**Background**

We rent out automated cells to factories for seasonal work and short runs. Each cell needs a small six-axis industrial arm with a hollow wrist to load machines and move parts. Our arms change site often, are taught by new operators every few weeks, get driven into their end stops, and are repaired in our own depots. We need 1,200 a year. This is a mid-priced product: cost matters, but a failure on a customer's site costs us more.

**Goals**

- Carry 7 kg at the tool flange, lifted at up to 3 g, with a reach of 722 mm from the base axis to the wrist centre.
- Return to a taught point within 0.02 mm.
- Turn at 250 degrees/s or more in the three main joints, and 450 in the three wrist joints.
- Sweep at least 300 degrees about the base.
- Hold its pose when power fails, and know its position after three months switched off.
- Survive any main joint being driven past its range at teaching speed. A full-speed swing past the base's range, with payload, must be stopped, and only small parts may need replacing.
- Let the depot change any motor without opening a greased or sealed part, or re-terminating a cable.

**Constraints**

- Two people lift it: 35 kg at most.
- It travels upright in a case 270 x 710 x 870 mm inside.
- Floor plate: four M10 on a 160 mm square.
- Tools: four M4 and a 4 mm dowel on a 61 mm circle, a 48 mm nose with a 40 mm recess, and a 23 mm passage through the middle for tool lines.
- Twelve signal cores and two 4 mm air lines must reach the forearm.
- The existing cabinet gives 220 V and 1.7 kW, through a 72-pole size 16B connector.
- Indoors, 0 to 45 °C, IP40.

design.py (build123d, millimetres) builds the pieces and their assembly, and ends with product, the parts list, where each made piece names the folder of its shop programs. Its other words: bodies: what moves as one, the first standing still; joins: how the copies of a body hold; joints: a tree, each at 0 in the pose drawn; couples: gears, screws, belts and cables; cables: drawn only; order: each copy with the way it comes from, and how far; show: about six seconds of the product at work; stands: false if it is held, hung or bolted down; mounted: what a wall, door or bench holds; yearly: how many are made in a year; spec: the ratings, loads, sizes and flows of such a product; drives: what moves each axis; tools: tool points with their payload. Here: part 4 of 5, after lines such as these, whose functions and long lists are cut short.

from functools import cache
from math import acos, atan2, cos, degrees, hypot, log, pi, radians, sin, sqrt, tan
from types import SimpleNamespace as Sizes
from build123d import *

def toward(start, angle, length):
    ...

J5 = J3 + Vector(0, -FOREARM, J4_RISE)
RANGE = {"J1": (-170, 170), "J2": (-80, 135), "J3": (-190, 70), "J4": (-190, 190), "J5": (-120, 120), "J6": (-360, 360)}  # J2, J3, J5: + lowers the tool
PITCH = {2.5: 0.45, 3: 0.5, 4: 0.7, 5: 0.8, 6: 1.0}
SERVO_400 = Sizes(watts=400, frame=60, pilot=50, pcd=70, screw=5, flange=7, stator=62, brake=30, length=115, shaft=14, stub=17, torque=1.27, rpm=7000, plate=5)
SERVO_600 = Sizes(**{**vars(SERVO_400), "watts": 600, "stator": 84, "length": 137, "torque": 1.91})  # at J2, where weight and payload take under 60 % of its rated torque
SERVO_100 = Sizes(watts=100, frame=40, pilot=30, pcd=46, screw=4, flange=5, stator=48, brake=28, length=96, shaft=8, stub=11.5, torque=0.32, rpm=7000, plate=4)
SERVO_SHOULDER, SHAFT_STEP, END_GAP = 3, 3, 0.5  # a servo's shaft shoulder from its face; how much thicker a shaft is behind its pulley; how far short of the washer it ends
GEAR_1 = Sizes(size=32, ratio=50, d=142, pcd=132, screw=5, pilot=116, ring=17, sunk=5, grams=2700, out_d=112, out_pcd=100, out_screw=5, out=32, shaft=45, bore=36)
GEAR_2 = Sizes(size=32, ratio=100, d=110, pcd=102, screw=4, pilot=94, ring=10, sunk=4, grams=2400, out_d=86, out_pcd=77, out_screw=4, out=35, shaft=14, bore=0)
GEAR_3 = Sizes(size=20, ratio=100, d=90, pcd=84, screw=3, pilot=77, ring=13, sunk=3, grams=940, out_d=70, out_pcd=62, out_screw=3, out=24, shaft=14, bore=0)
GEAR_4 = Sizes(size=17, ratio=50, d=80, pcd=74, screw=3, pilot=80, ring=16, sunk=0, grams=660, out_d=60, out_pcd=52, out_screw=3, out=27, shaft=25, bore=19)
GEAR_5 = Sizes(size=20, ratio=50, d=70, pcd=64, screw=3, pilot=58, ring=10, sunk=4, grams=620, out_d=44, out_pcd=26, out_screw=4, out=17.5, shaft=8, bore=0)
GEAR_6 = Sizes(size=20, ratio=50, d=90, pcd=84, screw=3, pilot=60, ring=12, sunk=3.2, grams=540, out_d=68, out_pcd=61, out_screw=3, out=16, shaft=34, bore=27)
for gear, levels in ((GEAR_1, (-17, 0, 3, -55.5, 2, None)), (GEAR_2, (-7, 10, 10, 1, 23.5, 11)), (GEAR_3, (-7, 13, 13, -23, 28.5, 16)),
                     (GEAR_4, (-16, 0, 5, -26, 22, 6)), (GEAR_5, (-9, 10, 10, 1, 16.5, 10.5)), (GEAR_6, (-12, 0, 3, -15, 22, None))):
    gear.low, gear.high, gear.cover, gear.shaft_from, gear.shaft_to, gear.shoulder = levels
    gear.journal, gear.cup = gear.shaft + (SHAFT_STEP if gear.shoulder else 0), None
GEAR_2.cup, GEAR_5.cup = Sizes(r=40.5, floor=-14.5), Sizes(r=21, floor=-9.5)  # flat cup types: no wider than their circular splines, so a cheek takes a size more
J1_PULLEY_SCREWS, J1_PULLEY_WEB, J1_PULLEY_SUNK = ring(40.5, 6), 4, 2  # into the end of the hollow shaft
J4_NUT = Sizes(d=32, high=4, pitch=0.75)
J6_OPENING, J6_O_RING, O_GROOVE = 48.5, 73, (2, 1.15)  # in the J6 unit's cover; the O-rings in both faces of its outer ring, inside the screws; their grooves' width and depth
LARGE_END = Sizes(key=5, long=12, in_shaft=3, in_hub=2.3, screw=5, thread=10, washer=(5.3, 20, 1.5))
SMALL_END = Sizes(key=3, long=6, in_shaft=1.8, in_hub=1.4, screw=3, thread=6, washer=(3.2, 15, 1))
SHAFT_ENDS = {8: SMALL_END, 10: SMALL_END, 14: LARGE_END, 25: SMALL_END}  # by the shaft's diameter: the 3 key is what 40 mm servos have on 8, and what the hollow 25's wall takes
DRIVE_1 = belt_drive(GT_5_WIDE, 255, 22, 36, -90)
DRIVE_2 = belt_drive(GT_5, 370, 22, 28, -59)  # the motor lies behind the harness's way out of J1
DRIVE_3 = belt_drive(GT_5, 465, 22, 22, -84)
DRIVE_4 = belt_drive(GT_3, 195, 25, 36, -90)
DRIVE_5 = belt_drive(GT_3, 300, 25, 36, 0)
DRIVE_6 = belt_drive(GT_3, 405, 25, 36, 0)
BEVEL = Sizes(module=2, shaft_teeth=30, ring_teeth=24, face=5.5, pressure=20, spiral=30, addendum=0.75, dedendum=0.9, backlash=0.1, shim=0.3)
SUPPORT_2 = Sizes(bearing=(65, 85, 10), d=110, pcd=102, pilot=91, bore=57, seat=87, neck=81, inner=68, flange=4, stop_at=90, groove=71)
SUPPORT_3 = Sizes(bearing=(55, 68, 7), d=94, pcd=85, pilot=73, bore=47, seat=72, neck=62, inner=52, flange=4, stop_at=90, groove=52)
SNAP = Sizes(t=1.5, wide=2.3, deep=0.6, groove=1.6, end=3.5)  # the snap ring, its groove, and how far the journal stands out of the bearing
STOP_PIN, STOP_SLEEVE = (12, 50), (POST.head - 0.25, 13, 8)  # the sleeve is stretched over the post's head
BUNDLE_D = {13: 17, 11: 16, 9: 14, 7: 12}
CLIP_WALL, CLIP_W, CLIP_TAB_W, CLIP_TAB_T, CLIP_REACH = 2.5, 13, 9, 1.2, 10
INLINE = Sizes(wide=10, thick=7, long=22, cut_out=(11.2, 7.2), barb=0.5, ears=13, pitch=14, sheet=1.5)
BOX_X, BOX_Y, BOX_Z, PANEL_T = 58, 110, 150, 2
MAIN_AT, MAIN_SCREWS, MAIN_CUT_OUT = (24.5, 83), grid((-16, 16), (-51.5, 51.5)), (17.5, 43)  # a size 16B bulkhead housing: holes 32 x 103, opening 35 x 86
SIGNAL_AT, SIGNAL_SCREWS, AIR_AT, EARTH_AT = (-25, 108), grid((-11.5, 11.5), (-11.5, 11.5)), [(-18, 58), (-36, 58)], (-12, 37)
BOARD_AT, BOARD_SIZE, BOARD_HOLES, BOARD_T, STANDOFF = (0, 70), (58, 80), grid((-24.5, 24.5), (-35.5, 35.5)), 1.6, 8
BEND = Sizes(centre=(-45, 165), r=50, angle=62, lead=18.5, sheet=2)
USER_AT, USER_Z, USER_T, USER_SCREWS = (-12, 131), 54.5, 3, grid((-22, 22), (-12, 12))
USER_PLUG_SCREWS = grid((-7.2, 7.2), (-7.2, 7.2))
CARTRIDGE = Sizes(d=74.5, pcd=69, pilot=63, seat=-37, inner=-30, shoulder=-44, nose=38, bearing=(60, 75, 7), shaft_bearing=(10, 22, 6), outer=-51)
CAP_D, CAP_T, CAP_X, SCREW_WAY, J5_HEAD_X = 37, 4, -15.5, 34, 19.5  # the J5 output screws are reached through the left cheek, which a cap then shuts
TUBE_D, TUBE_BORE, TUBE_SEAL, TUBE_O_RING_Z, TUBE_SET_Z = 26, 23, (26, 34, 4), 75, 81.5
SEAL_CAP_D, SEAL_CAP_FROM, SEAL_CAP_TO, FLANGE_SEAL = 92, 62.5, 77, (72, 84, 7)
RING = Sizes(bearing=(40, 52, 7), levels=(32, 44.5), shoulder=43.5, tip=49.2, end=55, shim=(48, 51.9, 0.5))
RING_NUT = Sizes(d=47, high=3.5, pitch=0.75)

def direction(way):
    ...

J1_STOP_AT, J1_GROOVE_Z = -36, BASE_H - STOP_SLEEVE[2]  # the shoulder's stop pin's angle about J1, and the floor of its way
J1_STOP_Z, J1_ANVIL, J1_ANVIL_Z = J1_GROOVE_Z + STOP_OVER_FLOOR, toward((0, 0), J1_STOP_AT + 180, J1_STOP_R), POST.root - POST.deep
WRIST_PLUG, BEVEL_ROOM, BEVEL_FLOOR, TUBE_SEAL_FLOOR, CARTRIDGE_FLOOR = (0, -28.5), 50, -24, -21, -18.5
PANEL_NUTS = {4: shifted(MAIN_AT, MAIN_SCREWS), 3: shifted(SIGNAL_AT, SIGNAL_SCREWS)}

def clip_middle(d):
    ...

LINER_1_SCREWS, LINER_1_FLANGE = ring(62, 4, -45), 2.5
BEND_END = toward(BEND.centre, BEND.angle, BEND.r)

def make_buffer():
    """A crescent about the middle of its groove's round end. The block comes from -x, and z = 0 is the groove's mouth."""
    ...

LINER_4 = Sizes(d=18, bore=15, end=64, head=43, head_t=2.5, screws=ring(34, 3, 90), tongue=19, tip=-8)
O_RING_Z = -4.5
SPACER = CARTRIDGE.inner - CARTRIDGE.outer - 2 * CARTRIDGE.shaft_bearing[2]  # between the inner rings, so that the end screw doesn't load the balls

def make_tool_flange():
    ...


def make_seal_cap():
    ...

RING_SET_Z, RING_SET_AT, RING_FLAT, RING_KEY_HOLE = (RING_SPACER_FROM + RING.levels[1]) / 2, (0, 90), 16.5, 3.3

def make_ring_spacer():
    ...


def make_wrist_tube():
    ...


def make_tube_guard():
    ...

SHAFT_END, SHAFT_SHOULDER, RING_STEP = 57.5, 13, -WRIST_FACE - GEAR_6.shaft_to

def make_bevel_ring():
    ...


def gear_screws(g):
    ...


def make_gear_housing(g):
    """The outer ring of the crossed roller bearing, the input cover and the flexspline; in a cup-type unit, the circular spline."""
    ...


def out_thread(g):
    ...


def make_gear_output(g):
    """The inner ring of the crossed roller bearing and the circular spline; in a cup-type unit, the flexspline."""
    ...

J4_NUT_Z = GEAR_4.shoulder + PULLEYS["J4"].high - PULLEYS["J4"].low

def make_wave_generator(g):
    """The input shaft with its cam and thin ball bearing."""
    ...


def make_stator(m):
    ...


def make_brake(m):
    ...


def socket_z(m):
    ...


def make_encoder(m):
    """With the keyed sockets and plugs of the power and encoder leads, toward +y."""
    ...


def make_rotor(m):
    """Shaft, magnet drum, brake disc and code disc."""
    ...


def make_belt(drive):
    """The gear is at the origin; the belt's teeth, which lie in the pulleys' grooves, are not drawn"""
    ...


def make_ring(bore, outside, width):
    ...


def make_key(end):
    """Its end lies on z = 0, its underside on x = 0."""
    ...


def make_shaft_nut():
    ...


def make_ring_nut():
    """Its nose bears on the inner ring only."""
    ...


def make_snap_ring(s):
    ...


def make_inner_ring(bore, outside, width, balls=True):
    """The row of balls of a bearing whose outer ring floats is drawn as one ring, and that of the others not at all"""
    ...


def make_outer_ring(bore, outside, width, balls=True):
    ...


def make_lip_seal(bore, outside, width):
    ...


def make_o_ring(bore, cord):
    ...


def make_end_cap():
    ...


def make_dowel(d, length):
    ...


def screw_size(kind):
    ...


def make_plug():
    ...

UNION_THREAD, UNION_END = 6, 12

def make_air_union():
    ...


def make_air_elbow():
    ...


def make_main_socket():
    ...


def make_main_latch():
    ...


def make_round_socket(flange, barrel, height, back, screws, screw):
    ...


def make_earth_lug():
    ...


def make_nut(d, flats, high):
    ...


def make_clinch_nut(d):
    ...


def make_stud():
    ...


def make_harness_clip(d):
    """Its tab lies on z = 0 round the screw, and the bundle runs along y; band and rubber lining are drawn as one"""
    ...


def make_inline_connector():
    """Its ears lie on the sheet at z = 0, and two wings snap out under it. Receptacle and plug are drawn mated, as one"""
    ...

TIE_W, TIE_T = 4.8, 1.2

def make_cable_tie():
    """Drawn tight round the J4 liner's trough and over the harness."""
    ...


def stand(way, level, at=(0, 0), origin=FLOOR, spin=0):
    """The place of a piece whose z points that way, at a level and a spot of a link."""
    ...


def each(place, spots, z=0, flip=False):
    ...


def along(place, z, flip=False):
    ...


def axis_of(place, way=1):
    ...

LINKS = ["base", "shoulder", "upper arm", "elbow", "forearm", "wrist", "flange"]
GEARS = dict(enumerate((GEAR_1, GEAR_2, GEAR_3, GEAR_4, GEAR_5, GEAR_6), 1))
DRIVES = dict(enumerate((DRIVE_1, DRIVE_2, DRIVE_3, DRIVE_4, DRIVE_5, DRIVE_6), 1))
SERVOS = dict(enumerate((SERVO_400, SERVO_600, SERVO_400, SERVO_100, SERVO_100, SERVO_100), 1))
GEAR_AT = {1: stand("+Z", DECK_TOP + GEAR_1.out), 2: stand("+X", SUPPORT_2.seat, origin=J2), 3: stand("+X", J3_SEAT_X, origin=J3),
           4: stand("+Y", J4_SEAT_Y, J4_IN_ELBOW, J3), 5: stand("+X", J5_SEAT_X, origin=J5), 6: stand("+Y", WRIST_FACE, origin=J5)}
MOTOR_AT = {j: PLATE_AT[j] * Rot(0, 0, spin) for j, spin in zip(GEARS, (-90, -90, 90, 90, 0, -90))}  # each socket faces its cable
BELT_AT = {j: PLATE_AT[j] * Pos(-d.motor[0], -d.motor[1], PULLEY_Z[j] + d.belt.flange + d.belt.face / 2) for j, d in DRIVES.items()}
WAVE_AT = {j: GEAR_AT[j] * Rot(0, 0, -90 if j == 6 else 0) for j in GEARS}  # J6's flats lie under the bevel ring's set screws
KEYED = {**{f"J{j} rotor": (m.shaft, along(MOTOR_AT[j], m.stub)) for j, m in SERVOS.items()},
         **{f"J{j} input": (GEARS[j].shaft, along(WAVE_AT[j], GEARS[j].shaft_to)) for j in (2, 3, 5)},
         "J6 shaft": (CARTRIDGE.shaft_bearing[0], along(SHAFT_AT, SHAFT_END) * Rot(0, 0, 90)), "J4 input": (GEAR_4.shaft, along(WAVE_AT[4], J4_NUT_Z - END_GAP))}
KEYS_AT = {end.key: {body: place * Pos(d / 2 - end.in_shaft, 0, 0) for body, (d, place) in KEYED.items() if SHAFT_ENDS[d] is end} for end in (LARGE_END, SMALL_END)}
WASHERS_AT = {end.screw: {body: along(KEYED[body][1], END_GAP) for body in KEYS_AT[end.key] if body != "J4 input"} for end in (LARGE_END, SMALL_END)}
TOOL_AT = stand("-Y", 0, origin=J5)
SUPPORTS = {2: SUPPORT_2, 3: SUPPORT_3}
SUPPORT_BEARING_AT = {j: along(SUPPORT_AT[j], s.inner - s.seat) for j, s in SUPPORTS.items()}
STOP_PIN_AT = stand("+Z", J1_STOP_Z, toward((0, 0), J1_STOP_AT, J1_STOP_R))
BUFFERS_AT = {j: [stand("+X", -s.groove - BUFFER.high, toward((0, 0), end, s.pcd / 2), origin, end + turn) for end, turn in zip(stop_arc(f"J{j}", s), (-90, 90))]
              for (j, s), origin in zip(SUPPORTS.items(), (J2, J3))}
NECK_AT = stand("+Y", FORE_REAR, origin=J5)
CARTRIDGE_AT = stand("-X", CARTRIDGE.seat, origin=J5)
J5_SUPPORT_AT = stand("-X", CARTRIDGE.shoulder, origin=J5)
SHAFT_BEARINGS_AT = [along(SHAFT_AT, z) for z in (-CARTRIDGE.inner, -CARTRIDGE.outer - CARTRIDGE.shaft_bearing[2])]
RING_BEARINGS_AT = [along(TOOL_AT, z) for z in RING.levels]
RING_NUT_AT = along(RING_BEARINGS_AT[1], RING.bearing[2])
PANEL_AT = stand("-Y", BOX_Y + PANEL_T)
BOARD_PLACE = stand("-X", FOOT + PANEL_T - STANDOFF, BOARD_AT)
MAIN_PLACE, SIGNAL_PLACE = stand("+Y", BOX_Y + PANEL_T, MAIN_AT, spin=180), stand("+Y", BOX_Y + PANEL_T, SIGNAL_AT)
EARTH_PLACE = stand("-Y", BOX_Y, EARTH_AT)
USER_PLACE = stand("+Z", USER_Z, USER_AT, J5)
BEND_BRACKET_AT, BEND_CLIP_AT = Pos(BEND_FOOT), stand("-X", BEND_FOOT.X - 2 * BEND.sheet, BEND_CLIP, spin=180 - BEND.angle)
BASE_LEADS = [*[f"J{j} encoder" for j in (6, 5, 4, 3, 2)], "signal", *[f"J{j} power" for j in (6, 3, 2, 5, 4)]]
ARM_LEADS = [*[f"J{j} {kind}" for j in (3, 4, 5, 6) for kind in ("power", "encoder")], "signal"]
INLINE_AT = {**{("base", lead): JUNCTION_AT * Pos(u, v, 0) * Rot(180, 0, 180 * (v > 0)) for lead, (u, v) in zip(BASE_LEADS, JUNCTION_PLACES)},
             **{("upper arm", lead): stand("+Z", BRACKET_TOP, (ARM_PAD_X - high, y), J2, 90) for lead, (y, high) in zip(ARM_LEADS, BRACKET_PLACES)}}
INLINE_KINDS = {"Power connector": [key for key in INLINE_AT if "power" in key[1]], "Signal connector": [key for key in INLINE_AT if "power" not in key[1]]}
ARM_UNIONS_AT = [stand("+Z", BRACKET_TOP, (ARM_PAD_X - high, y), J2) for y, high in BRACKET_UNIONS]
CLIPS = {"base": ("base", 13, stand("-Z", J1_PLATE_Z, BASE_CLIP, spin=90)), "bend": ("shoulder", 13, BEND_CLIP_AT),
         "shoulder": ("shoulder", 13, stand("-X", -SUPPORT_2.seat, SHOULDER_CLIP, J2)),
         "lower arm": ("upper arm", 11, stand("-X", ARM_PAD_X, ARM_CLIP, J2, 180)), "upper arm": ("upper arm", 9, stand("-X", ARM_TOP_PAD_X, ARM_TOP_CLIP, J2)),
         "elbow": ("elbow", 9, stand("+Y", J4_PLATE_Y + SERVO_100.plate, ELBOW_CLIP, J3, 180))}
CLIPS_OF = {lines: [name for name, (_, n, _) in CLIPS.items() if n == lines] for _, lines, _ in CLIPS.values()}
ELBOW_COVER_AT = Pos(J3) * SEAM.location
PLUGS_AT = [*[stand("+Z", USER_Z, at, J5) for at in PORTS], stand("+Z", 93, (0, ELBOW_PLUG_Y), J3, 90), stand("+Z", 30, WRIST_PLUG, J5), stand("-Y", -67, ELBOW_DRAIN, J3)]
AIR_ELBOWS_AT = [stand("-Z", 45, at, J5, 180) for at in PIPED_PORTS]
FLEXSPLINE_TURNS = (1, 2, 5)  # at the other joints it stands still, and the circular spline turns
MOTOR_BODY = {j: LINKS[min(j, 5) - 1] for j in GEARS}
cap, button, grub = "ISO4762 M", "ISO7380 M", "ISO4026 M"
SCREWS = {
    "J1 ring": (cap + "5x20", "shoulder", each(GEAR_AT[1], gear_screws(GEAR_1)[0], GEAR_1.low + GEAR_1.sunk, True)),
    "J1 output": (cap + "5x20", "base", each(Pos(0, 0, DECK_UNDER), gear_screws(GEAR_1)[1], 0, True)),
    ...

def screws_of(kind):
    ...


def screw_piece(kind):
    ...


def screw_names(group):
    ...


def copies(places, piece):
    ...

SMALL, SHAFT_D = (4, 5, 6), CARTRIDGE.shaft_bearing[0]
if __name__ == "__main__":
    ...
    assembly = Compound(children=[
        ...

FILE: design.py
        TOOL_AT * make_bevel_ring(),  # Bevel ring-1
        TOOL_AT * make_ring_spacer(),  # Ring spacer-1
        TOOL_AT * make_tool_flange(),  # Tool flange-1
        TOOL_AT * make_seal_cap(),  # Seal cap-1
        TOOL_AT * make_wrist_tube(),  # Wrist tube-1
        TOOL_AT * make_tube_guard(),  # Tube guard-1
        GEAR_AT[1] * make_gear_housing(GEAR_1),  # J1 flexspline-1
        GEAR_AT[1] * make_gear_output(GEAR_1),  # J1 circular spline-1
        WAVE_AT[1] * make_wave_generator(GEAR_1),  # J1 wave generator-1
        BELT_AT[1] * make_belt(DRIVE_1),  # J1 belt-1
        GEAR_AT[2] * make_gear_output(GEAR_2),  # J2 flexspline-1
        GEAR_AT[2] * make_gear_housing(GEAR_2),  # J2 circular spline-1
        WAVE_AT[2] * make_wave_generator(GEAR_2),  # J2 wave generator-1
        BELT_AT[2] * make_belt(DRIVE_2),  # J2 belt-1
        GEAR_AT[3] * make_gear_housing(GEAR_3),  # J3 flexspline-1
        GEAR_AT[3] * make_gear_output(GEAR_3),  # J3 circular spline-1
        WAVE_AT[3] * make_wave_generator(GEAR_3),  # J3 wave generator-1
        BELT_AT[3] * make_belt(DRIVE_3),  # J3 belt-1
        GEAR_AT[4] * make_gear_housing(GEAR_4),  # J4 flexspline-1
        GEAR_AT[4] * make_gear_output(GEAR_4),  # J4 circular spline-1
        WAVE_AT[4] * make_wave_generator(GEAR_4),  # J4 wave generator-1
        BELT_AT[4] * make_belt(DRIVE_4),  # J4 belt-1
        GEAR_AT[5] * make_gear_output(GEAR_5),  # J5 flexspline-1
        GEAR_AT[5] * make_gear_housing(GEAR_5),  # J5 circular spline-1
        WAVE_AT[5] * make_wave_generator(GEAR_5),  # J5 wave generator-1
        BELT_AT[5] * make_belt(DRIVE_5),  # J5 belt-1
        GEAR_AT[6] * make_gear_housing(GEAR_6),  # J6 flexspline-1
        GEAR_AT[6] * make_gear_output(GEAR_6),  # J6 circular spline-1
        WAVE_AT[6] * make_wave_generator(GEAR_6),  # J6 wave generator-1
        BELT_AT[6] * make_belt(DRIVE_6),  # J6 belt-1
        *copies([MOTOR_AT[j] for j in (1, 3)], make_stator(SERVO_400)),  # Stator 400 W
        MOTOR_AT[2] * make_stator(SERVO_600),  # Stator 600 W-1
        *copies([MOTOR_AT[j] for j in (1, 3)], make_rotor(SERVO_400)),  # Rotor 400 W
        MOTOR_AT[2] * make_rotor(SERVO_600),  # Rotor 600 W-1
        *copies([MOTOR_AT[j] for j in (1, 3)], make_brake(SERVO_400)),  # Brake 400 W
        MOTOR_AT[2] * make_brake(SERVO_600),  # Brake 600 W-1
        *copies([MOTOR_AT[j] for j in (1, 3)], make_encoder(SERVO_400)),  # Encoder 400 W
        MOTOR_AT[2] * make_encoder(SERVO_600),  # Encoder 600 W-1
        *copies([MOTOR_AT[j] for j in SMALL], make_stator(SERVO_100)),  # Stator 100 W
        *copies([MOTOR_AT[j] for j in SMALL], make_rotor(SERVO_100)),  # Rotor 100 W
        *copies([MOTOR_AT[j] for j in SMALL], make_brake(SERVO_100)),  # Brake 100 W
        *copies([MOTOR_AT[j] for j in SMALL], make_encoder(SERVO_100)),  # Encoder 100 W
        SUPPORT_BEARING_AT[2] * make_inner_ring(*SUPPORT_2.bearing),  # J2 bearing inner ring-1
        SUPPORT_BEARING_AT[2] * make_outer_ring(*SUPPORT_2.bearing),  # J2 bearing outer ring-1
        SUPPORT_BEARING_AT[3] * make_inner_ring(*SUPPORT_3.bearing),  # J3 bearing inner ring-1
        SUPPORT_BEARING_AT[3] * make_outer_ring(*SUPPORT_3.bearing),  # J3 bearing outer ring-1
        J5_SUPPORT_AT * make_inner_ring(*CARTRIDGE.bearing),  # J5 bearing inner ring-1
        J5_SUPPORT_AT * make_outer_ring(*CARTRIDGE.bearing),  # J5 bearing outer ring-1
        *copies(SHAFT_BEARINGS_AT, make_inner_ring(*CARTRIDGE.shaft_bearing, balls=False)),  # Shaft bearing inner ring
        *copies(SHAFT_BEARINGS_AT, make_outer_ring(*CARTRIDGE.shaft_bearing, balls=False)),  # Shaft bearing outer ring
        along(SHAFT_BEARINGS_AT[0], CARTRIDGE.shaft_bearing[2]) * make_ring(SHAFT_D + 0.05, SHAFT_SHOULDER, SPACER),  # Bearing spacer-1
        along(SHAFT_BEARINGS_AT[0], -BEVEL.shim) * make_ring(SHAFT_D + 0.05, SHAFT_SHOULDER, BEVEL.shim),  # Shaft shim-1
        *copies(RING_BEARINGS_AT, make_inner_ring(*RING.bearing)),  # Ring bearing inner ring
        *copies(RING_BEARINGS_AT, make_outer_ring(*RING.bearing)),  # Ring bearing outer ring
        along(RING_BEARINGS_AT[0], -BEVEL.shim) * make_ring(RING.bearing[0] + 0.05, RING.shoulder, BEVEL.shim),  # Ring shim-1
        RING_NUT_AT * make_ring(*RING.shim),  # Bearing shim-1
        RING_NUT_AT * make_ring_nut(),  # Ring nut-1
        along(SUPPORT_BEARING_AT[2], -SNAP.t) * make_snap_ring(SUPPORT_2),  # J2 snap ring-1
        along(SUPPORT_BEARING_AT[3], -SNAP.t) * make_snap_ring(SUPPORT_3),  # J3 snap ring-1
        *copies(KEYS_AT[5].values(), make_key(LARGE_END)),  # Key 5 mm
        *copies(KEYS_AT[3].values(), make_key(SMALL_END)),  # Key 3 mm
        *copies(WASHERS_AT[5].values(), make_ring(*LARGE_END.washer)),  # End washer M5
        *copies(WASHERS_AT[3].values(), make_ring(*SMALL_END.washer)),  # End washer M3
        along(WAVE_AT[4], J4_NUT_Z) * make_shaft_nut(),  # Shaft nut-1
        along(TOOL_AT, TUBE_O_RING_Z) * make_o_ring(TUBE_D, 1.5),  # Tube O-ring-1
        along(CARTRIDGE_AT, O_RING_Z) * make_o_ring(60, 1.5),  # Cartridge O-ring-1
        *copies([along(GEAR_AT[6], z) for z in (-O_GROOVE[1] / 2, GEAR_6.low + O_GROOVE[1] / 2)], make_o_ring(J6_O_RING, 1.5)),  # J6 O-ring
        along(TOOL_AT, TUBE_SEAL[2] - TUBE_SEAL_FLOOR, True) * make_lip_seal(*TUBE_SEAL),  # Tube seal-1
        along(TOOL_AT, SEAL_CAP_TO - FLANGE_SEAL[2]) * make_lip_seal(*FLANGE_SEAL),  # Flange seal-1
        stand("-X", CAP_X, origin=J5) * make_end_cap(),  # End cap-1
        STOP_PIN_AT * make_dowel(STOP_PIN[0] + 0.015, STOP_PIN[1]),  # Stop pin-1
        stand("+Z", J1_GROOVE_Z, J1_ANVIL) * make_ring(*STOP_SLEEVE),  # Stop sleeve-1
        *copies(BUFFERS_AT[2], make_buffer()),  # J2 buffer
        *copies(BUFFERS_AT[3], make_buffer()),  # J3 buffer
        *copies([CLIPS[name][2] for name in CLIPS_OF[13]], make_harness_clip(BUNDLE_D[13])),  # Harness clip 17 mm
        *copies([CLIPS[name][2] for name in CLIPS_OF[11]], make_harness_clip(BUNDLE_D[11])),  # Harness clip 16 mm
        *copies([CLIPS[name][2] for name in CLIPS_OF[9]], make_harness_clip(BUNDLE_D[9])),  # Harness clip 14 mm
        *copies([INLINE_AT[key] for key in INLINE_KINDS["Power connector"]], make_inline_connector()),  # Power connector
        *copies([INLINE_AT[key] for key in INLINE_KINDS["Signal connector"]], make_inline_connector()),  # Signal connector
        along(NECK_AT, LINER_4.tip + 1.5) * make_cable_tie(),  # Cable tie-1
        MAIN_PLACE * make_main_socket(),  # Main socket-1
        MAIN_PLACE * make_main_latch(),  # Main socket latch-1
        SIGNAL_PLACE * make_round_socket(30, 22, 25, 20, SIGNAL_SCREWS, 3),  # Signal socket-1
        along(USER_PLACE, USER_T) * make_round_socket(20.5, 13.5, 11, 13, USER_PLUG_SCREWS, 2.5),  # User socket-1
        EARTH_PLACE * make_earth_lug(),  # Earth lug-1
        *copies(each(PANEL_AT, AIR_AT, 0, True) + ARM_UNIONS_AT, make_air_union()),  # Air union
        *copies(AIR_ELBOWS_AT, make_air_elbow()),  # Air elbow
        *copies(PLUGS_AT, make_plug()),  # Port plug
        *copies(each(BOARD_PLACE, BOARD_HOLES, -STANDOFF), make_ring(3, 4.2, STANDOFF)),  # Standoff
        *copies([*each(PANEL_AT, PANEL_NUTS[4], PANEL_T), along(BEND_CLIP_AT, -BEND.sheet, True)], make_clinch_nut(4)),  # Clinch nut M4
        *copies(each(PANEL_AT, PANEL_NUTS[3], PANEL_T), make_clinch_nut(3)),  # Clinch nut M3
        *copies(each(PANEL_AT, [EARTH_AT]), make_stud()),  # Stud
        along(EARTH_PLACE, 0.8) * make_ring(4.3, 8, 0.5),  # Serrated washer-1
        along(EARTH_PLACE, 1.3) * make_nut(4, 7, 3.2),  # Earth nut-1
        *copies(each(PANEL_AT, AIR_AT, PANEL_T) + [along(place, -INLINE.sheet, True) for place in ARM_UNIONS_AT], make_nut(5, 8, 2.7)),  # Union nut
        *screws_of("ISO4026 M3x4"),  # Set screw M3x4
        *screws_of("ISO4026 M3x10"),  # Set screw M3x10
        *screws_of("ISO4762 M3x8"),  # Cap screw M3x8
        *screws_of("ISO4762 M3x10"),  # Cap screw M3x10
        *screws_of("ISO4762 M3x12"),  # Cap screw M3x12
        *screws_of("ISO4762 M3x14"),  # Cap screw M3x14
        *screws_of("ISO4762 M3x16"),  # Cap screw M3x16
        *screws_of("ISO4762 M4x10"),  # Cap screw M4x10
        *screws_of("ISO4762 M4x12"),  # Cap screw M4x12
        *screws_of("ISO4762 M4x16"),  # Cap screw M4x16
        *screws_of("ISO4762 M5x12"),  # Cap screw M5x12
        *screws_of("ISO4762 M5x20"),  # Cap screw M5x20
        *screws_of("ISO7380 M2.5x5"),  # Button screw M2.5x5
        *screws_of("ISO7380 M3x6"),  # Button screw M3x6
        *screws_of("ISO7380 M3x8"),  # Button screw M3x8
        *screws_of("ISO7380 M4x8"),  # Button screw M4x8
        *screws_of("ISO7380 M5x10"),  # Button screw M5x10
    ])


# ================================================================ the product

WHITE, WHITE_PLASTIC = "#e9e9f1 paint", "#e9e9f1 plastic"
MADE = {
    ("aluminium A356", WHITE): ["Base", "Shoulder", "Upper arm", "Elbow housing", "Forearm", "Wrist body"],  # the foundry ages them to T6, which has no step of its own
    ("ABS", WHITE_PLASTIC): ["Shoulder cover right", "Shoulder cover left", "Arm cover right", "Arm cover left", "Elbow cover", "Forearm cover"],
    ("steel DC01", WHITE): ["Connector panel", "Hatch", "User plate"],
    ("steel DC01", "zinc steel"): ["Bottom plate", "Junction plate", "Bend bracket", "Arm bracket"],
    ("mild steel S235", "zinc steel"): ["J1 motor plate", "J2 motor plate", "J3 motor plate", "J4 motor plate", "Wrist motor plate"],
    ("aluminium 6061-T6", "aluminium"): ["Pulley 5M 22", "Pulley 3M 25", "J1 motor pulley", *[f"J{j} pulley" for j in GEARS], "J2 support", "J3 support", "J5 support", "Bevel cartridge",
                                         "Tube guard"],
    ("aluminium 6061-T6", WHITE): ["J4 flange"],
    ("steel C45", "blackened steel"): ["Tool flange", "Seal cap", "J2 stop block", "J3 stop block"],
    ("stainless steel 304", "stainless steel"): ["Wrist tube"],
    ("steel C45", "steel"): ["Ring spacer"],
    ("alloy steel 42CrMo4", "blackened steel"): ["Stop post"],
    ("acetal (POM)", "white plastic"): ["J1 liner", "J4 liner"],
    ("FR4", "green plastic"): ["Battery board"],
}


def bought(name, finish, material, grams, threads=()):
    return {"bought": name, "finish": finish, "material": material, "grams": grams, **({"threads": list(threads)} if threads else {})}


def threads(d, spots, start, end, male=False, pitch=None):
    return [{"male": male, "d": d, "pitch": pitch or PITCH[d], "from": [u, v, start], "to": [u, v, end]} for u, v in spots]


def end_thread(shaft, top):
    return threads(SHAFT_ENDS[shaft].screw, [(0, 0)], top, top - SHAFT_ENDS[shaft].thread)


GEAR_KINDS = {1: "hollow shaft, sealed", 2: "flat cup type, keyed input shaft, sealed", 3: "keyed input shaft, sealed", 4: "keyed hollow shaft in non-contact sealed bearings, grease ports",
              5: "flat cup type, keyed input shaft, sealed", 6: "flat, hollow wave generator, open on the input side, O-ring grooves in both faces"}  # no lip seal drags on a 100 W motor's side of J4 and J6
GEAR_SHARES = {1: (0.41, 0.34, 0.25), 2: (0.6, 0.26, 0.14), 3: (0.35, 0.44, 0.21), 4: (0.52, 0.29, 0.19), 5: (0.25, 0.61, 0.14), 6: (0.5, 0.3, 0.2)}  # of each unit's mass


def gear_pieces(j, g):
    name = f"strain wave reducer unit size {g.size}, {g.ratio}:1, {GEAR_KINDS[j]}, with crossed roller bearing"
    flex, circular, wave = GEAR_SHARES[j]
    in_housing = threads(g.screw, gear_screws(g)[0], 0, -8) if j == 4 else threads(3, LINER_1_SCREWS, g.cover, g.cover - 5) if j == 1 else ()
    in_output = threads(g.out_screw, gear_screws(g)[1], -g.out, out_thread(g) - g.out)
    on_shaft = (threads(3, J1_PULLEY_SCREWS, g.shaft_from, g.shaft_from + 7) if j == 1 else () if j == 6 else
                threads(g.shaft, [(0, 0)], g.shaft_to, J4_NUT_Z - END_GAP, True, J4_NUT.pitch) if j == 4 else end_thread(g.shaft, g.shaft_to))
    return {f"J{j} flexspline": bought(name, "blackened steel" if g.cup or j == 6 else "steel", "steel", round(flex * g.grams), in_output if g.cup else in_housing),
            f"J{j} circular spline": bought(name, "blackened steel", "steel", round(circular * g.grams), in_housing if g.cup else in_output),
            f"J{j} wave generator": bought(name, "steel", "steel", round(wave * g.grams), on_shaft)}


def servo_pieces(m, grams):
    name = f"AC servo motor {m.watts} W 220 V, {m.torque} N m, {m.frame} mm frame, short keyed shaft, with 24 V brake and 23-bit absolute encoder"
    parts = zip(("Stator", "Rotor", "Brake", "Encoder"), ("black paint", "steel", "dark grey paint", "black plastic"), ("steel", "steel", "steel", "PA6-GF30"), grams)
    return {f"{part} {m.watts} W": bought(name, finish, material, g, end_thread(m.shaft, m.stub) if part == "Rotor" else ()) for part, finish, material, g in parts}


def bearing_pieces(name, kind, grams):
    return {f"{name} bearing {part} ring": bought(kind, "steel", "steel", round(share * grams)) for part, share in (("inner", 0.35), ("outer", 0.65))}


BEVEL_PAIR = f"ground spiral bevel gear of a matched pair, module {BEVEL.module}, ISO 17485 grade 6, 60 HRC"
RING_THREADS = threads(RING.bearing[0], [(0, 0)], RING.end, RING.end - RING_NUT.high - 1, True, RING_NUT.pitch) + [
    {"male": False, "d": 3, "pitch": PITCH[3], "from": [*toward((0, 0), angle, RING.bearing[0] / 2), RING_SET_Z], "to": [*toward((0, 0), angle, GEAR_6.shaft / 2), RING_SET_Z]} for angle in RING_SET_AT]
MAIN_SOCKET = "rectangular connector size 16B, bulkhead housing with latch and 72-pole insert, 250 V 10 A"
PIECES = {
    **{name: {"folder": name.lower().replace(" ", "_"), "material": material, "finish": finish} for (material, finish), names in MADE.items() for name in names},
    **{f"J{j} buffer": {"folder": "buffer", "material": "TPU", "finish": "#d9a441 plastic"} for j in SUPPORTS},
    **{name: piece for j, g in GEARS.items() for name, piece in gear_pieces(j, g).items()},
    **servo_pieces(SERVO_400, (780, 330, 380, 60)),
    **servo_pieces(SERVO_600, (1140, 450, 420, 60)),
    **servo_pieces(SERVO_100, (300, 110, 170, 30)),
    **{f"J{j} belt": bought(f"toothed belt {d.length}-{d.belt.pitch}MGT-{d.belt.width}, glass cord", "black rubber", "rubber CR", round(d.length * d.belt.width * d.belt.pitch / 1250)) for j, d in DRIVES.items()},
    **bearing_pieces("J2", "ball bearing 6813-2RS C3 65x85x10", 125),
    **bearing_pieces("J3", "ball bearing 6711-2RS C3 55x68x7", 52),
    **bearing_pieces("J5", "ball bearing 6712-2RS C3 60x75x7", 62),
    **{f"Shaft bearing {part} ring": {"bought": "BEARING 6900"} for part in ("inner", "outer")},  # the sealed kind, 2RS, which keeps the bevel gears' grease in
    **bearing_pieces("Ring", "ball bearing 6808 40x52x7, open, 12000 rpm in grease", 31),
    **{f"J{j} snap ring": {**bought(f"light snap ring for shafts SW {s.bearing[0]}, {SNAP.t} thick", "blackened steel", "spring steel", round(s.bearing[0] / 12, 1)), "flexible": True} for j, s in SUPPORTS.items()},
    "Bevel shaft": bought(f"{BEVEL_PAIR}: {BEVEL.shaft_teeth} teeth, with its shaft", "steel", "case-hardening steel 16MnCr5", 162, end_thread(CARTRIDGE.shaft_bearing[0], SHAFT_END)),
    "Bevel ring": bought(f"{BEVEL_PAIR}: {BEVEL.ring_teeth} teeth, hollow", "steel", "case-hardening steel 16MnCr5", 105, RING_THREADS),
    "Ring nut": bought(f"thin slotted shaft nut M{RING.bearing[0]}x{RING_NUT.pitch}", "blackened steel", "steel", 11, threads(RING.bearing[0], [(0, 0)], 0, RING_NUT.high, pitch=RING_NUT.pitch)),
    "Bearing shim": bought("shim ring 48x52, 0.3 to 0.7 thick, chosen to leave no end play", "steel", "steel", 1.2),
    "Bearing spacer": bought(f"ground spacer sleeve 10x{SHAFT_SHOULDER}x{SPACER}", "steel", "steel", 3.8),
    "Shaft shim": bought(f"shim ring 10x{SHAFT_SHOULDER}, 0.1 to 0.5 thick, chosen by the tooth contact", "steel", "steel", 0.1),
    "Ring shim": bought(f"shim ring {RING.bearing[0]}x{RING.shoulder}, 0.1 to 0.5 thick, chosen by the backlash", "steel", "steel", 0.5),
    **{f"Key {end.key} mm": bought(f"parallel key DIN 6885 B {end.key}x{end.key}x{end.long}", "steel", "steel", grams) for end, grams in ((LARGE_END, 2.4), (SMALL_END, 0.4))},
    **{f"End washer M{end.screw}": bought("large washer DIN 522 {}x{}x{}".format(*end.washer), "zinc steel", "steel", grams) for end, grams in ((LARGE_END, 3.4), (SMALL_END, 1.3))},
    "Shaft nut": bought(f"thin slotted shaft nut M{GEAR_4.shaft}x{J4_NUT.pitch}", "blackened steel", "steel", 9, threads(GEAR_4.shaft, [(0, 0)], 0, J4_NUT.high, pitch=J4_NUT.pitch)),
    "Cartridge O-ring": {"bought": "ORING 60x1.5"},
    "J6 O-ring": {"bought": f"ORING {J6_O_RING}x1.5"},
    "Tube O-ring": {"bought": f"ORING {TUBE_D}x1.5"},
    "Tube seal": bought("shaft lip seal 26x34x4 NBR", "black rubber", "rubber NBR", 2),
    "Flange seal": bought("shaft lip seal 72x84x7 NBR", "black rubber", "rubber NBR", 12),
    "End cap": bought(f"end cap seal {CAP_D}x{CAP_T}, steel in NBR", "light grey plastic", "rubber NBR", 5),
    "Stop pin": bought("hardened dowel pin ISO 8734 {} m6 x {}".format(*STOP_PIN), "steel", "steel", 44),
    "Stop sleeve": bought("polyurethane spring sleeve {}x{}x{}, 90 Shore A".format(*STOP_SLEEVE), "#d9a441 plastic", "TPU", 1),
    **{f"Harness clip {BUNDLE_D[n]} mm": bought(f"rubber-lined clip DIN 3016, {BUNDLE_D[n]} mm, band {CLIP_TAB_W}, for M4", "zinc steel", "steel", 5) for n in CLIPS_OF},
    "Power connector": bought("keyed, latched in-line connector for a panel cut-out, 6 poles, 600 V 8.5 A", "black plastic", "PA6", 3),
    "Signal connector": bought("keyed, latched in-line connector for a panel cut-out, 12 poles, gilt, 50 V 1.5 A", "white plastic", "PA6", 3),
    "Cable tie": bought(f"cable tie, {TIE_W} wide", "black plastic", "PA6", 0.6),
    "Main socket": bought(MAIN_SOCKET, "grey paint", "aluminium", 250),
    "Main socket latch": bought(MAIN_SOCKET, "zinc steel", "steel", 50),
    "Signal socket": bought("round flange connector, 12 poles, 30 V 2 A, 22 mm", "nickel", "brass", 35),
    "User socket": bought("round flange connector, 12 poles, 30 V 1.5 A, 13.5 mm", "nickel", "brass", 14),
    "Earth lug": bought("ring terminal M4 for 1.5 mm2", "tin", "copper", 1),
    "Air union": bought("bulkhead air union M5 for 4 mm tube, 1 MPa", "nickel", "brass", 4, threads(5, [(0, 0)], 0, -UNION_THREAD, True)),
    "Air elbow": bought("swivel push-in elbow M5 for 4 mm tube, 1 MPa, thread coated with sealant", "nickel", "brass", 4, threads(5, [(0, 0)], 0, -4, True)),
    "Port plug": bought("slotted screw plug M5 with seal", "nickel", "brass", 2, threads(5, [(0, 0)], 0, -4, True)),
    "Standoff": {"bought": f"STANDOFF M3x{STANDOFF}"},
    **{f"Clinch nut M{d}": {"bought": f"CLINCH M{d}"} for d in PANEL_NUTS},
    "Stud": {"bought": "STUD M4x10"},
    "Serrated washer": bought("serrated lock washer DIN 6798 A 4.3", "zinc steel", "steel", 0.1),  # its teeth are not drawn
    "Earth nut": {"bought": "ISO4032 M4"},
    "Union nut": {"bought": "ISO4035 M5"},
    **{screw_piece(kind): {"bought": kind, "finish": "zinc steel"} for kind, _, _ in SCREWS.values()},
}


def one(*names):
    return [name if "-" in name and name.rsplit("-", 1)[1].isdigit() else name + "-1" for name in names]


def several(name, *numbers):
    return [f"{name}-{k}" for k in numbers]


def servo(j, *parts):
    number = sum(SERVOS[k] is SERVOS[j] for k in range(1, j + 1))
    return [f"{part} {SERVOS[j].watts} W-{number}" for part in parts or ("Stator", "Rotor", "Brake", "Encoder")]


unit = lambda j: one(f"J{j} flexspline", f"J{j} circular spline", f"J{j} wave generator")
bearing = lambda name, k=1: [f"{name} bearing {part} ring-{k}" for part in ("inner", "outer")]
plate = lambda j: f"J{j} motor plate-1" if j < 5 else f"Wrist motor plate-{j - 4}"
motor_pulley = lambda j: "J1 motor pulley-1" if j == 1 else f"Pulley 5M 22-{j - 1}" if j <= 3 else f"Pulley 3M 25-{j - 3}"
gear_pulley = lambda j: f"J{j} pulley-1"

KEY_OF = {body: f"Key {size} mm-{k}" for size, bodies in KEYS_AT.items() for k, body in enumerate(bodies, 1)}
WASHER_OF = {body: f"End washer M{size}-{k}" for size, bodies in WASHERS_AT.items() for k, body in enumerate(bodies, 1)}
CLIP_OF = {name: f"Harness clip {BUNDLE_D[n]} mm-{k}" for n, names in CLIPS_OF.items() for k, name in enumerate(names, 1)}
INLINE_OF = {key: f"{kind}-{k}" for kind, keys in INLINE_KINDS.items() for k, key in enumerate(keys, 1)}

BODIES = {
    "base": one("Base", "Stop post", "Stop sleeve", "Junction plate"),
    "shoulder": one("Shoulder", "Shoulder cover right", "Shoulder cover left", "J1 liner", "J2 support", "J2 bearing inner ring", "J2 snap ring", "Stop pin", "J2 stop block",
                    "Bend bracket", "Clinch nut M4-5"),
    "upper arm": one("Upper arm", "Arm cover right", "Arm cover left", "J2 bearing outer ring", "J3 support", "J3 bearing inner ring", "J3 snap ring", "J3 stop block", "Arm bracket")
    + several("J2 buffer", 1, 2) + several("Air union", 3, 4) + several("Union nut", 3, 4),
    "elbow": one("Elbow housing", "Elbow cover", "J3 bearing outer ring") + several("Port plug", 8, 10) + several("J3 buffer", 1, 2),
    "forearm": one("Forearm", "J4 flange", "J4 liner", "Cable tie", "J5 bearing outer ring", "User plate", "User socket") + several("Forearm cover", 1, 2)
    + several("Port plug", *range(1, 8)) + several("Air elbow", 1, 2),
    "wrist": one("Wrist body", "Bevel cartridge", "Cartridge O-ring", "J5 support", "J5 bearing inner ring", "Tube seal", "Seal cap", "Flange seal", "Port plug-9", "End cap", "Bearing shim")
    + several("Shaft bearing outer ring", 1, 2) + several("Ring bearing outer ring", 1, 2) + several("J6 O-ring", 1, 2),
    "flange": one("Tool flange", "Wrist tube", "Tube guard", "Tube O-ring"),
    "J6 shaft": one("Bevel shaft", "J6 pulley", "Shaft shim", "Bearing spacer") + several("Shaft bearing inner ring", 1, 2),
}
for j in GEARS:
    flexspline, circular_spline, wave_generator = unit(j)
    BODIES[LINKS[j - 1]].append(circular_spline if j in FLEXSPLINE_TURNS else flexspline)
    BODIES[LINKS[j]].append(flexspline if j in FLEXSPLINE_TURNS else circular_spline)
    BODIES[MOTOR_BODY[j]] += [*servo(j, "Stator", "Brake", "Encoder"), plate(j), f"J{j} belt-1"]
    BODIES[f"J{j} input"] = [wave_generator, *([gear_pulley(j)] * (j < 6)), *one("Shaft nut") * (j == 4)]
    BODIES[f"J{j} rotor"] = [*servo(j, "Rotor"), motor_pulley(j)]
BODIES["J6 input"] += one("Bevel ring", "Ring shim", "Ring spacer", "Ring nut") + several("Ring bearing inner ring", 1, 2)
for body, name in (*KEY_OF.items(), *WASHER_OF.items(), *[(CLIPS[clip][0], name) for clip, name in CLIP_OF.items()], *[(body, name) for (body, _), name in INLINE_OF.items()]):
    BODIES[body].append(name)
for group, (_, body, _) in SCREWS.items():
    BODIES[body] += screw_names(group)

JOINTS, COUPLES, DRIVE_LIST = [], [], []
BELT_EFFICIENCY, GEAR_EFFICIENCY = 0.97, 0.78
# The controller's limit in degrees a second; the gear's input rpm, and its average and repeated peak torque in N m;
# the drive's torque limit, as a share of the motor's rated torque, which keeps the gear under that peak.
# The payload at 3 g asks 210 N m of J2 at full stretch, 105 of J3 and 19 of J5; standing still they carry 105, 46 and 7.
RATINGS = {1: (450, 4800, 140, 281, 3.5), 2: (380, 4800, 151, 233, 1.26), 3: (520, 6500, 64, 107, 1.1),
           4: (550, 7300, 34, 44, 2.45), 5: (550, 6500, 24, 39, 2.2), 6: (1000, 6500, 24, 39, 2.7)}
for j, g in GEARS.items():
    name, d, m = f"J{j}", DRIVES[j], SERVOS[j]
    hinge = lambda name, on, moves, place: {"name": name, "type": "hinge", "on": on, "moves": moves, "at": list(place.position), "axis": axis_of(place)}
    gear_ratio = -g.ratio if j in FLEXSPLINE_TURNS else g.ratio + 1
    ratio = abs(gear_ratio) * d.large / d.small * (BEVEL.ring_teeth / BEVEL.shaft_teeth if j == 6 else 1)
    limit, input_rpm, average, peak, share = RATINGS[j]
    speed = int(min(limit, 6 * m.rpm / ratio, 6 * input_rpm / abs(gear_ratio)))
    JOINTS += [{**hinge(name, LINKS[j - 1], LINKS[j], GEAR_AT[j]), "range": list(RANGE[name])},
               hinge(f"{name} input", LINKS[j - 1], f"{name} input", GEAR_AT[j]), hinge(f"{name} rotor", MOTOR_BODY[j], f"{name} rotor", MOTOR_AT[j])]
    COUPLES.append({"follows": f"{name} input", "drive": name, "ratio": gear_ratio, "between": [unit(j)[2], unit(j)[0 if j in FLEXSPLINE_TURNS else 1]], "unit": True})
    if j == 6:
        JOINTS.append(hinge("J6 shaft", "wrist", "J6 shaft", CARTRIDGE_AT))
        COUPLES.append({"follows": "J6 shaft", "drive": "J6 input", "ratio": BEVEL.ring_teeth / BEVEL.shaft_teeth, "between": one("Bevel shaft", "Bevel ring")})
    # The J6 belt runs past J5, so its motor also turns with J5 (the drive's "with"); a couple follows one joint only
    COUPLES.append({"follows": f"{name} rotor", "drive": f"{name} input" if j < 6 else "J6 shaft", "between": [motor_pulley(j), gear_pulley(j)], "belt": f"{name} belt-1"})
    gain = ratio * BELT_EFFICIENCY * GEAR_EFFICIENCY
    assert share * m.torque * gain <= peak
    DRIVE_LIST.append({"joint": name, "by": servo(j, "Stator", "Rotor"), "rated": round(min(m.torque * gain, average), 1), "peak": round(share * m.torque * gain, 1),
                       "speed": speed, "brake": True, **({"with": "J5"} if j == 6 else {})})


def put(names, way=None, travel=30):
    names = one(names) if isinstance(names, str) and names[0] != "@" else [names] if isinstance(names, str) else names
    return {"put": names, **({"from": list(direction(way)) if isinstance(way, str) else way, "travel": travel} if way else {})}


def screw_in(group):
    kind, _, places = SCREWS[group]
    if kind.startswith(grub):
        return [put([name], axis_of(place), 20) for name, place in zip(screw_names(group), places)]
    return [put(screw_names(group), axis_of(places[0]), screw_size(kind)[1] + 5)]


def bench(name, *order):
    return {"group": name, "steps": list(order)}


def pulley_on(body, pulley):
    place = KEYED[body][1]
    out = axis_of(place)
    end = [put(WASHER_OF[body], out), *screw_in(body)] if body in WASHER_OF else [put("Shaft nut", out)]
    return [put(KEY_OF[body], [round(v, 4) for v in Plane(place).x_dir], 15), put(pulley, out), *end]


def motor_group(j):
    return bench(f"J{j} motor", put(servo(j)), put(plate(j), axis_of(MOTOR_AT[j])), *screw_in(f"J{j} motor"), *pulley_on(f"J{j} rotor", motor_pulley(j)))


def gear_group(j, *more):
    fitted = [put(gear_pulley(j), "-Z"), *screw_in("J1 pulley")] if j == 1 else pulley_on(f"J{j} input", gear_pulley(j))
    return bench(f"J{j} gear", put(unit(j)), *fitted, *more)


def motor_in(j, **way):
    """The belt is looped over both pulleys as the motor goes in, at J1 and J4 while the plate is still a belt's width off its posts.
    The plate is then pulled by its eyes to the belt's tension, and screwed tight"""
    return [motor_group(j), {**put(f"@J{j} motor"), **way}, {"put": [f"J{j} belt-1"], "in_place": "threaded"}, *screw_in(f"J{j} plate")]


def straight(way, travel):
    return {"from": list(direction(way)), "travel": travel}


def cheek_joint(j):
    """The gear from the right, its output screws through the left bore, and the support last. It slides in by hand and is centred by its bearing;
    its screws are tightened then, and the stop block's after them."""
    return [gear_group(j), put(f"@J{j} gear", "+X", 70), *screw_in(f"J{j} ring"), *screw_in(f"J{j} output"),
            bench(f"J{j} support", put(f"J{j} support"), put(bearing(f"J{j}"), "+X"), put(f"J{j} snap ring", "+X", 10), put(f"J{j} stop block", "+X"), *screw_in(f"J{j} stop")),
            put(f"@J{j} support", "-X", 70), *screw_in(f"J{j} support"), *motor_in(j, **straight("+X", 150))]


def buffered(link, j):
    return bench(link, put(link), put(several(f"J{j} buffer", 1, 2), "-X", 20))


def clip_on(name):
    paths = {"elbow": [[0, 6, 0], [25, 0, 0], [0, 110, 0]], "bend": [[-8, 0, 0], [0, 0, 12], [-125, 0, 0]]}
    way = {"path": paths[name]} if name in paths else {"from": axis_of(CLIPS[name][2]), "travel": 25}
    return [{"put": [CLIP_OF[name]], **way}, *screw_in(f"{name} clip")]


def inline(body, leads):
    return [INLINE_OF[body, lead] for lead in leads]


def cover_on(name, key, side):
    return [put(name, "+X" if side > 0 else "-X"), *screw_in(f"{key} cover {side}")]


ORDER = [
    put("Base"), put("Stop post", "+Z", 95), put("Stop sleeve", "+Z"),
    bench("bend bracket", put("Bend bracket"), put("Clinch nut M4-5", "+X", 10)),
    gear_group(1, put("J1 liner", "+Z", 80), *screw_in("J1 liner"), put("@bend bracket", "+Z"), *screw_in("bend bracket")),
    bench("shoulder", put("Shoulder"), put("Stop pin", "-Z", 60), put("@J1 gear", "-Z", 70), *screw_in("J1 ring")),
    put("@shoulder", "+Z", 100), *screw_in("J1 output"), *motor_in(1, path=[[0, 3.5, -1], [0, 0, -160]]),
    buffered("Upper arm", 2), put("@Upper arm", "+Z", 150), *cheek_joint(2),
    buffered("Elbow housing", 3), put("@Elbow housing", "+Z", 130), *cheek_joint(3),
    gear_group(4, put("J4 flange", "-Y"), *screw_in("J4 output"), put("J4 liner", "-Y", 80), *screw_in("J4 liner")),
    bench("forearm", put("Forearm"), put("@J4 gear", "+Y"), *screw_in("J4 flange"), {"put": several("Air elbow", 1, 2), "path": [[0, 0, -10], [90, 0, 0]]}),
    put("@forearm", "-Y", 80), *screw_in("J4 ring"), *motor_in(4, **straight("+Y", 130)),
    bench("wrist", put("Wrist body"), put("Tube seal", "-Y", 50)), put("@wrist", "-Y", 100),
    gear_group(5), put("@J5 gear", "+X", 50), *screw_in("J5 ring"), *screw_in("J5 output"), put("End cap", "-X", 60),
    bench("bevel", put("Bevel cartridge"), put("Cartridge O-ring", "+X", 15), put(bearing("Shaft", 1), "+X"), put("Bearing spacer", "-X"), put(bearing("Shaft", 2), "-X"),
          put("Shaft shim", "+X"), put("Bevel shaft", "+X", 50), *pulley_on("J6 shaft", "J6 pulley")),
    put("@bevel", "-X", 60), *screw_in("cartridge"),
    bench("J5 support", put("J5 support"), put(bearing("J5"), "+X")), put("@J5 support", "-X"), *screw_in("J5 support"),
    bench("bevel ring", put("Bevel ring"), put("Ring shim", "-Y"), put(bearing("Ring", 1), "-Y"), put("Ring spacer", "-Y"), put(bearing("Ring", 2), "-Y"), put("Ring nut", "-Y")),
    bench("J6 gear", put(unit(6)), put("J6 O-ring-1", "+Y"), put("Bearing shim", "+Y"), put("@bevel ring", "+Y"), *screw_in("bevel ring")),
    {"put": ["@J6 gear"], "path": [[0, -7, 0], [0, -45, 0]], "lead": -300, "at": list(J5)}, *screw_in("J6 ring"),  # the spiral teeth turn as they enter each other
    put("J6 O-ring-2", "-Y"), bench("seal cap", put("Seal cap"), put("Flange seal", "-Y")), put("@seal cap", "-Y"),  # with retaining compound on the gear's rim
    bench("flange", put("Tool flange"), put("Tube O-ring", "+Y", 15)), put("@flange", "-Y"), *screw_in("J6 output"),  # with flange sealant on the gear's output face, round every hole
    bench("tube", put("Wrist tube"), put("Tube guard", "+Y")), {"put": ["@tube"], "path": [[0, 66, 0], [0, 0, 80]]}, *screw_in("wrist tube"),
    *motor_in(5, **straight("+X", 120)), *motor_in(6, **straight("-X", 120)),
    bench("user plate", put("User plate"), put("User socket", "+Z"), *screw_in("user socket")), put("@user plate", "+Z"), *screw_in("user plate"),
    put(several("Port plug", *range(1, 10)), "+Z", 20), put(several("Port plug", 10), "-Y", 25),
    # The harness comes finished and tested in three lengths: the panel's tails, base to arm, and arm to forearm.
    # The last two are threaded connector by connector, the air tubes last.
    bench("arm bracket", put("Arm bracket"), put(several("Air union", 3, 4), "+Z", 20), put(several("Union nut", 3, 4), "-Z", 15)), put("@arm bracket", "-X"), *screw_in("arm bracket"),
    *[{"put": inline("upper arm", leads), "path": [[0, 0, 15], [-30, 0, 0]]} for leads in (ARM_LEADS[1::2], ARM_LEADS[::2])],
    {"put": one("Cable tie"), "in_place": "tied"}, *[step for name in reversed(CLIPS) for step in clip_on(name)],
    put("Junction plate", "-Z", 60), *screw_in("junction plate"),
    bench("panel", put("Connector panel"), put(several("Clinch nut M4", 1, 2, 3, 4) + several("Clinch nut M3", 1, 2, 3, 4), "-Y", 10), put("Stud", "+Y", 15),
          put(one("Main socket", "Main socket latch"), "+Y"), *screw_in("main socket"), put("Signal socket", "+Y"), *screw_in("signal socket"),
          put(several("Air union", 1, 2), "+Y", 20), put(several("Union nut", 1, 2), "-Y", 15), *[put(name, "-Y", 15) for name in ("Earth lug", "Serrated washer", "Earth nut")]),
    put("@panel", "+Y"), *screw_in("panel"), put(inline("base", BASE_LEADS), "-Z", 65),
    put("Bottom plate", "-Z"), *screw_in("bottom"),
    bench("hatch", put("Hatch"), put(several("Standoff", 1, 2, 3, 4), "+X", 15), put("Battery board", "-X"), *screw_in("board")), put("@hatch", "+X", 40), *screw_in("hatch"),
    *cover_on("Shoulder cover right", "shoulder", 1), *cover_on("Shoulder cover left", "shoulder", -1), *cover_on("Arm cover right", "arm", 1), *cover_on("Arm cover left", "arm", -1),
    *cover_on("Forearm cover-1", "forearm", 1), *cover_on("Forearm cover-2", "forearm", -1), put("Elbow cover", axis_of(ELBOW_COVER_AT), 50), *screw_in("elbow cover"),
]

PRESSED = [
    *[(f"J{j} bearing inner ring", f"J{j} support") for j in (2, 3, 5)],
    # The bevel gears' journals are ground to j5, a light press in their bearings, and drawn at their nominal sizes
    *[(f"Ring bearing inner ring-{k}", "Bevel ring") for k in (1, 2)],
    ("Shaft bearing outer ring-1", "Bevel cartridge"), ("Shaft bearing outer ring-2", "Bevel cartridge"), ("Shaft bearing inner ring-1", "Bevel shaft"), ("Shaft bearing inner ring-2", "Bevel shaft"),
    ("Stop pin", "Shoulder"), ("Stop post", "Base"), ("Stop sleeve", "Stop post"), ("Tube guard", "Wrist tube"), ("Seal cap", "J6 flexspline"),
    # The seals and the end cap are drawn at their nominal sizes; their rubber is oversize as sold
    ("Flange seal", "Seal cap"), ("Tube seal", "Wrist body"), ("End cap", "Wrist body"),
    # These are clinched: the sheet flows into a groove under each one's knurled head
    *[(f"Standoff-{k}", "Hatch") for k in (1, 2, 3, 4)], *[(f"Clinch nut M{d}-{k}", "Connector panel") for d in PANEL_NUTS for k in (1, 2, 3, 4)],
    ("Stud", "Connector panel"), ("Clinch nut M4-5", "Bend bracket"),
]
SNAPPED = [*[(f"J{j} snap ring", f"J{j} support") for j in SUPPORTS], *[(name, "Junction plate" if body == "base" else "Arm bracket") for (body, _), name in INLINE_OF.items()]]
GLUED = [(f"J{j} buffer-{k}", link) for j, link in ((2, "Upper arm"), (3, "Elbow housing")) for k in (1, 2)]  # by its back, in the groove's end

# The harness: leads of loose ETFE cores and two air tubes, by their diameters, in a braided sleeve that is not drawn
# The last two leave after a clip in the shoulder, the arm and the elbow, so that no plug takes a joint's twist.
HARNESS = {"signal": 4, "air 1": 4, "air 2": 4, "J6 power": 4, "J6 encoder": 3.5, "J5 power": 4, "J5 encoder": 3.5,
           "J4 power": 4, "J4 encoder": 3.5, "J3 power": 4.5, "J3 encoder": 3.5, "J2 power": 4.5, "J2 encoder": 3.5}
FINISHES = {"signal": "grey rubber", "power": "orange rubber", "encoder": "green rubber"}
IN_CORE = {13: 3, 11: 2, 9: 1, 7: 1}  # how many of a bundle's lines lie inside the others
UP, DOWN, FORWARD, BACK, LEFT, RIGHT = (0, 0, 1), (0, 0, -1), (0, -1, 0), (0, 1, 0), (-1, 0, 0), (1, 0, 0)
OUT_OF_BEND = (0, *toward((0, 0), BEND.angle + 90, 1))


def through_clip(name, heading):
    body, lines, place = CLIPS[name]
    x, z = clip_middle(BUNDLE_D[lines])
    return [(body, lines, (place * Pos(x, 0, z)).position + Vector(heading) * s * CLIP_W / 2, heading) for s in (-1, 1)]


def span(body, lines, *places):
    return [(body, lines, Vector(at), heading) for at, heading in places]


# Its ways, from the base's connectors to the arm's and from there on: body, lines, middle, heading.
# It is laid at the middle of each range, and has so much free length between the clips that it twists 400 degrees a metre at most.
LOWER_WAY = [
    *span("base", 13, ((9, 42, 89.5), UP)),
    *through_clip("base", LEFT),
    *span("base", 13, ((-59, 2, 110), (-0.1, -1, -0.25)), ((-59, -46, 62), (0.05, 0, -1)), ((-60, -10, 20), (0, 1, -0.1)),  # a hanging loop for J1
          ((-30, 15, 23), (1, -0.1, 0.2)), ((0, 4, 62), UP), ((0, 4, 124), UP)),
    *span("shoulder", 13, ((0, *toward(BEND.centre, 0, BEND.r)), UP), ((0, *BEND_END), OUT_OF_BEND)),
    *through_clip("bend", OUT_OF_BEND),
    *span("shoulder", 13, ((-32, -69, 232), (-1, 0, 0.1)), ((-70, -60, 235), (-1, 0.15, 0))),
    *through_clip("shoulder", UP),
    *span("shoulder", 11, ((-104, -53, 322), UP), ((-82, -50, 345), RIGHT)),
    *span("upper arm", 11, ((-60, -50, 345), RIGHT), ((-34, -46, 374), (0, 0.2, 1)), ((-50, -26, 448), (-0.4, 0.1, 1)), ((-77, -27, 483), (-1, -0.1, 0.95))),
    *through_clip("lower arm", UP),
]
UPPER_WAY = [
    *through_clip("upper arm", UP),
    *span("upper arm", 9, ((-95, -13, 680), UP), ((-96, -50, 717), FORWARD), ((-100, -87, 686), DOWN), ((-103, -63, 654), (0, 1, -0.2)), ((-93, -39, 667), (0.75, 0.3, 0.75))),  # a turn round J3
    *span("elbow", 9, ((-64, -49, 678), (1, -0.4, 0)), ((-35, -64, 702), (0, -0.4, 1))),
    *through_clip("elbow", UP),
    *span("elbow", 7, ((-16, -70, 763), RIGHT), ((41, -64, 729), (0, 0.1, -1)), ((3, -54, 696), (-1, 0.25, 0)), ((-29, -41, 727), (0, 0.25, 1)),  # a turn and a half round J4
          ((5, -30, 762), (1, 0.2, 0)), ((43, -15, 734), (0.1, 0.65, -0.75)), ((24, 12, 716), (-1, 0.1, -0.15)), ((0, -15, 719), (0, -1, 0.1)), ((0, -80, 720), FORWARD)),
    *span("forearm", 7, ((0, -112, 720), FORWARD), ((0, -154, 718.7), FORWARD)),
]


def lanes(name, way):
    """Where one line lies at each place of a way that it passes; the lines are carried along it without twist."""
    k, places, across, before = list(HARNESS).index(name), [], Vector(RIGHT), Vector(way[0][3])
    for body, lines, middle, heading in way:
        core, ahead = IN_CORE[lines], Vector(heading).normalized()
        across, before = across - (before + ahead) * (across.dot(ahead) / (1 + before.dot(ahead))), ahead
        if k < lines:
            angle, off = (360 * k / core, (0, 2, 2.3)[core - 1]) if k < core else (360 * (k - core) / (lines - core), (BUNDLE_D[lines] - HARNESS[name]) / 2)
            places.append((body, Plane(middle, across, heading).from_local_coords(toward((0, 0), angle, off)), heading))
    return places


def cable(d, finish, *places):
    return {"d": d, "finish": finish, "through": [[body, [round(v, 2) for v in Vector(at)], [round(v, 3) for v in Vector(heading).normalized()]] for body, at, heading in places]}


def from_panel(x, z, back=8):
    return "base", (x, BOX_Y - back, z), FORWARD


def lead(name, *places):
    """From the panel to its last place, in lengths that end at its in-line connectors; each connector takes it from below."""
    d, finish = HARNESS[name], FINISHES[name.split()[-1]]
    start, *own = places
    ends = [(body, INLINE_AT[body, name].position) for body in ("base", "upper arm") if (body, name) in INLINE_AT]
    below, above = ([(body, at + Vector(0, 0, s * INLINE.long / 2), UP) for body, at in ends] for s in (-1, 1))
    low, bend = below[0][1], 15
    fall = Vector(start[1]) + Vector(0, -bend, -bend)
    turn = Vector((fall.X + low.X) / 2, fall.Y, low.Z)
    sag = (turn + low) / 2 - Vector(0, 0, (turn - low).length / 2)
    slack = [("base", fall, DOWN), ("base", turn, DOWN), ("base", sag, low - turn)]  # it lets the panel come off
    lengths = [[start, *slack, below[0]], [above[0], *lanes(name, LOWER_WAY), *below[1:]], *[[top, *lanes(name, UPPER_WAY)] for top in above[1:]]]
    lengths[-1] += own
    return [cable(d, finish, *length) for length in lengths]


def servo_leads(j, *branch):
    """From the main socket along the harness and then a way of their own to the servo's two plugs, which at J2 and J3 lead out along the motor."""
    leads, m, motor = [], SERVOS[j], Plane(MOTOR_AT[j])
    for kind, side in (("power", 1), ("encoder", -1)):
        start = from_panel(MAIN_AT[0] + 7.5 * side, MAIN_AT[1] + 10.5 * j - 37)
        own = [(MOTOR_BODY[j], Vector(at) + motor.x_dir * 2.3 * side, heading) for at, heading in branch]
        at, heading = ((4 * side, m.frame / 2 - 3, socket_z(m) - 6), motor.z_dir) if j in (2, 3) else ((4 * side, m.frame / 2, socket_z(m)), -motor.y_dir)
        places = [start, *J3_TURNS.get((j, kind), []), *own, (MOTOR_BODY[j], motor.from_local_coords(at), heading)]
        leads += lead(f"J{j} {kind}", *places) if j > 1 else [cable(HARNESS[f"J2 {kind}"], FINISHES[kind], *places)]
    return leads


def air_tubes(k):
    name, union = f"air {k + 1}", ARM_UNIONS_AT[k]
    below, above = (("upper arm", along(union, z).position, UP) for z in (2 - UNION_END, 8))
    return [cable(HARNESS[name], "blue plastic", from_panel(*AIR_AT[k], UNION_END - PANEL_T - 2), ("base", (AIR_AT[k][0] + 6, 76, 64), (0.6, -1, 0.2)), *lanes(name, LOWER_WAY), below),
            cable(HARNESS[name], "blue plastic", above, *lanes(name, UPPER_WAY), ("forearm", (AIR_ELBOWS_AT[k] * Pos(0, 12, 6.5)).position, FORWARD))]


# The J3 servo's short leads are plugged on at the bench and follow it in; they come out of the left window and turn over into their connectors.
J3_TURNS = {(3, "power"): [("upper arm", (-96.5, -73.5, 605), (0.7, -1, 0)), ("upper arm", (-88, -85, 591), DOWN)],
            (3, "encoder"): [("upper arm", (-94.2, -73.5, 602.5), FORWARD), ("upper arm", (-94.2, -85, 591), DOWN)]}
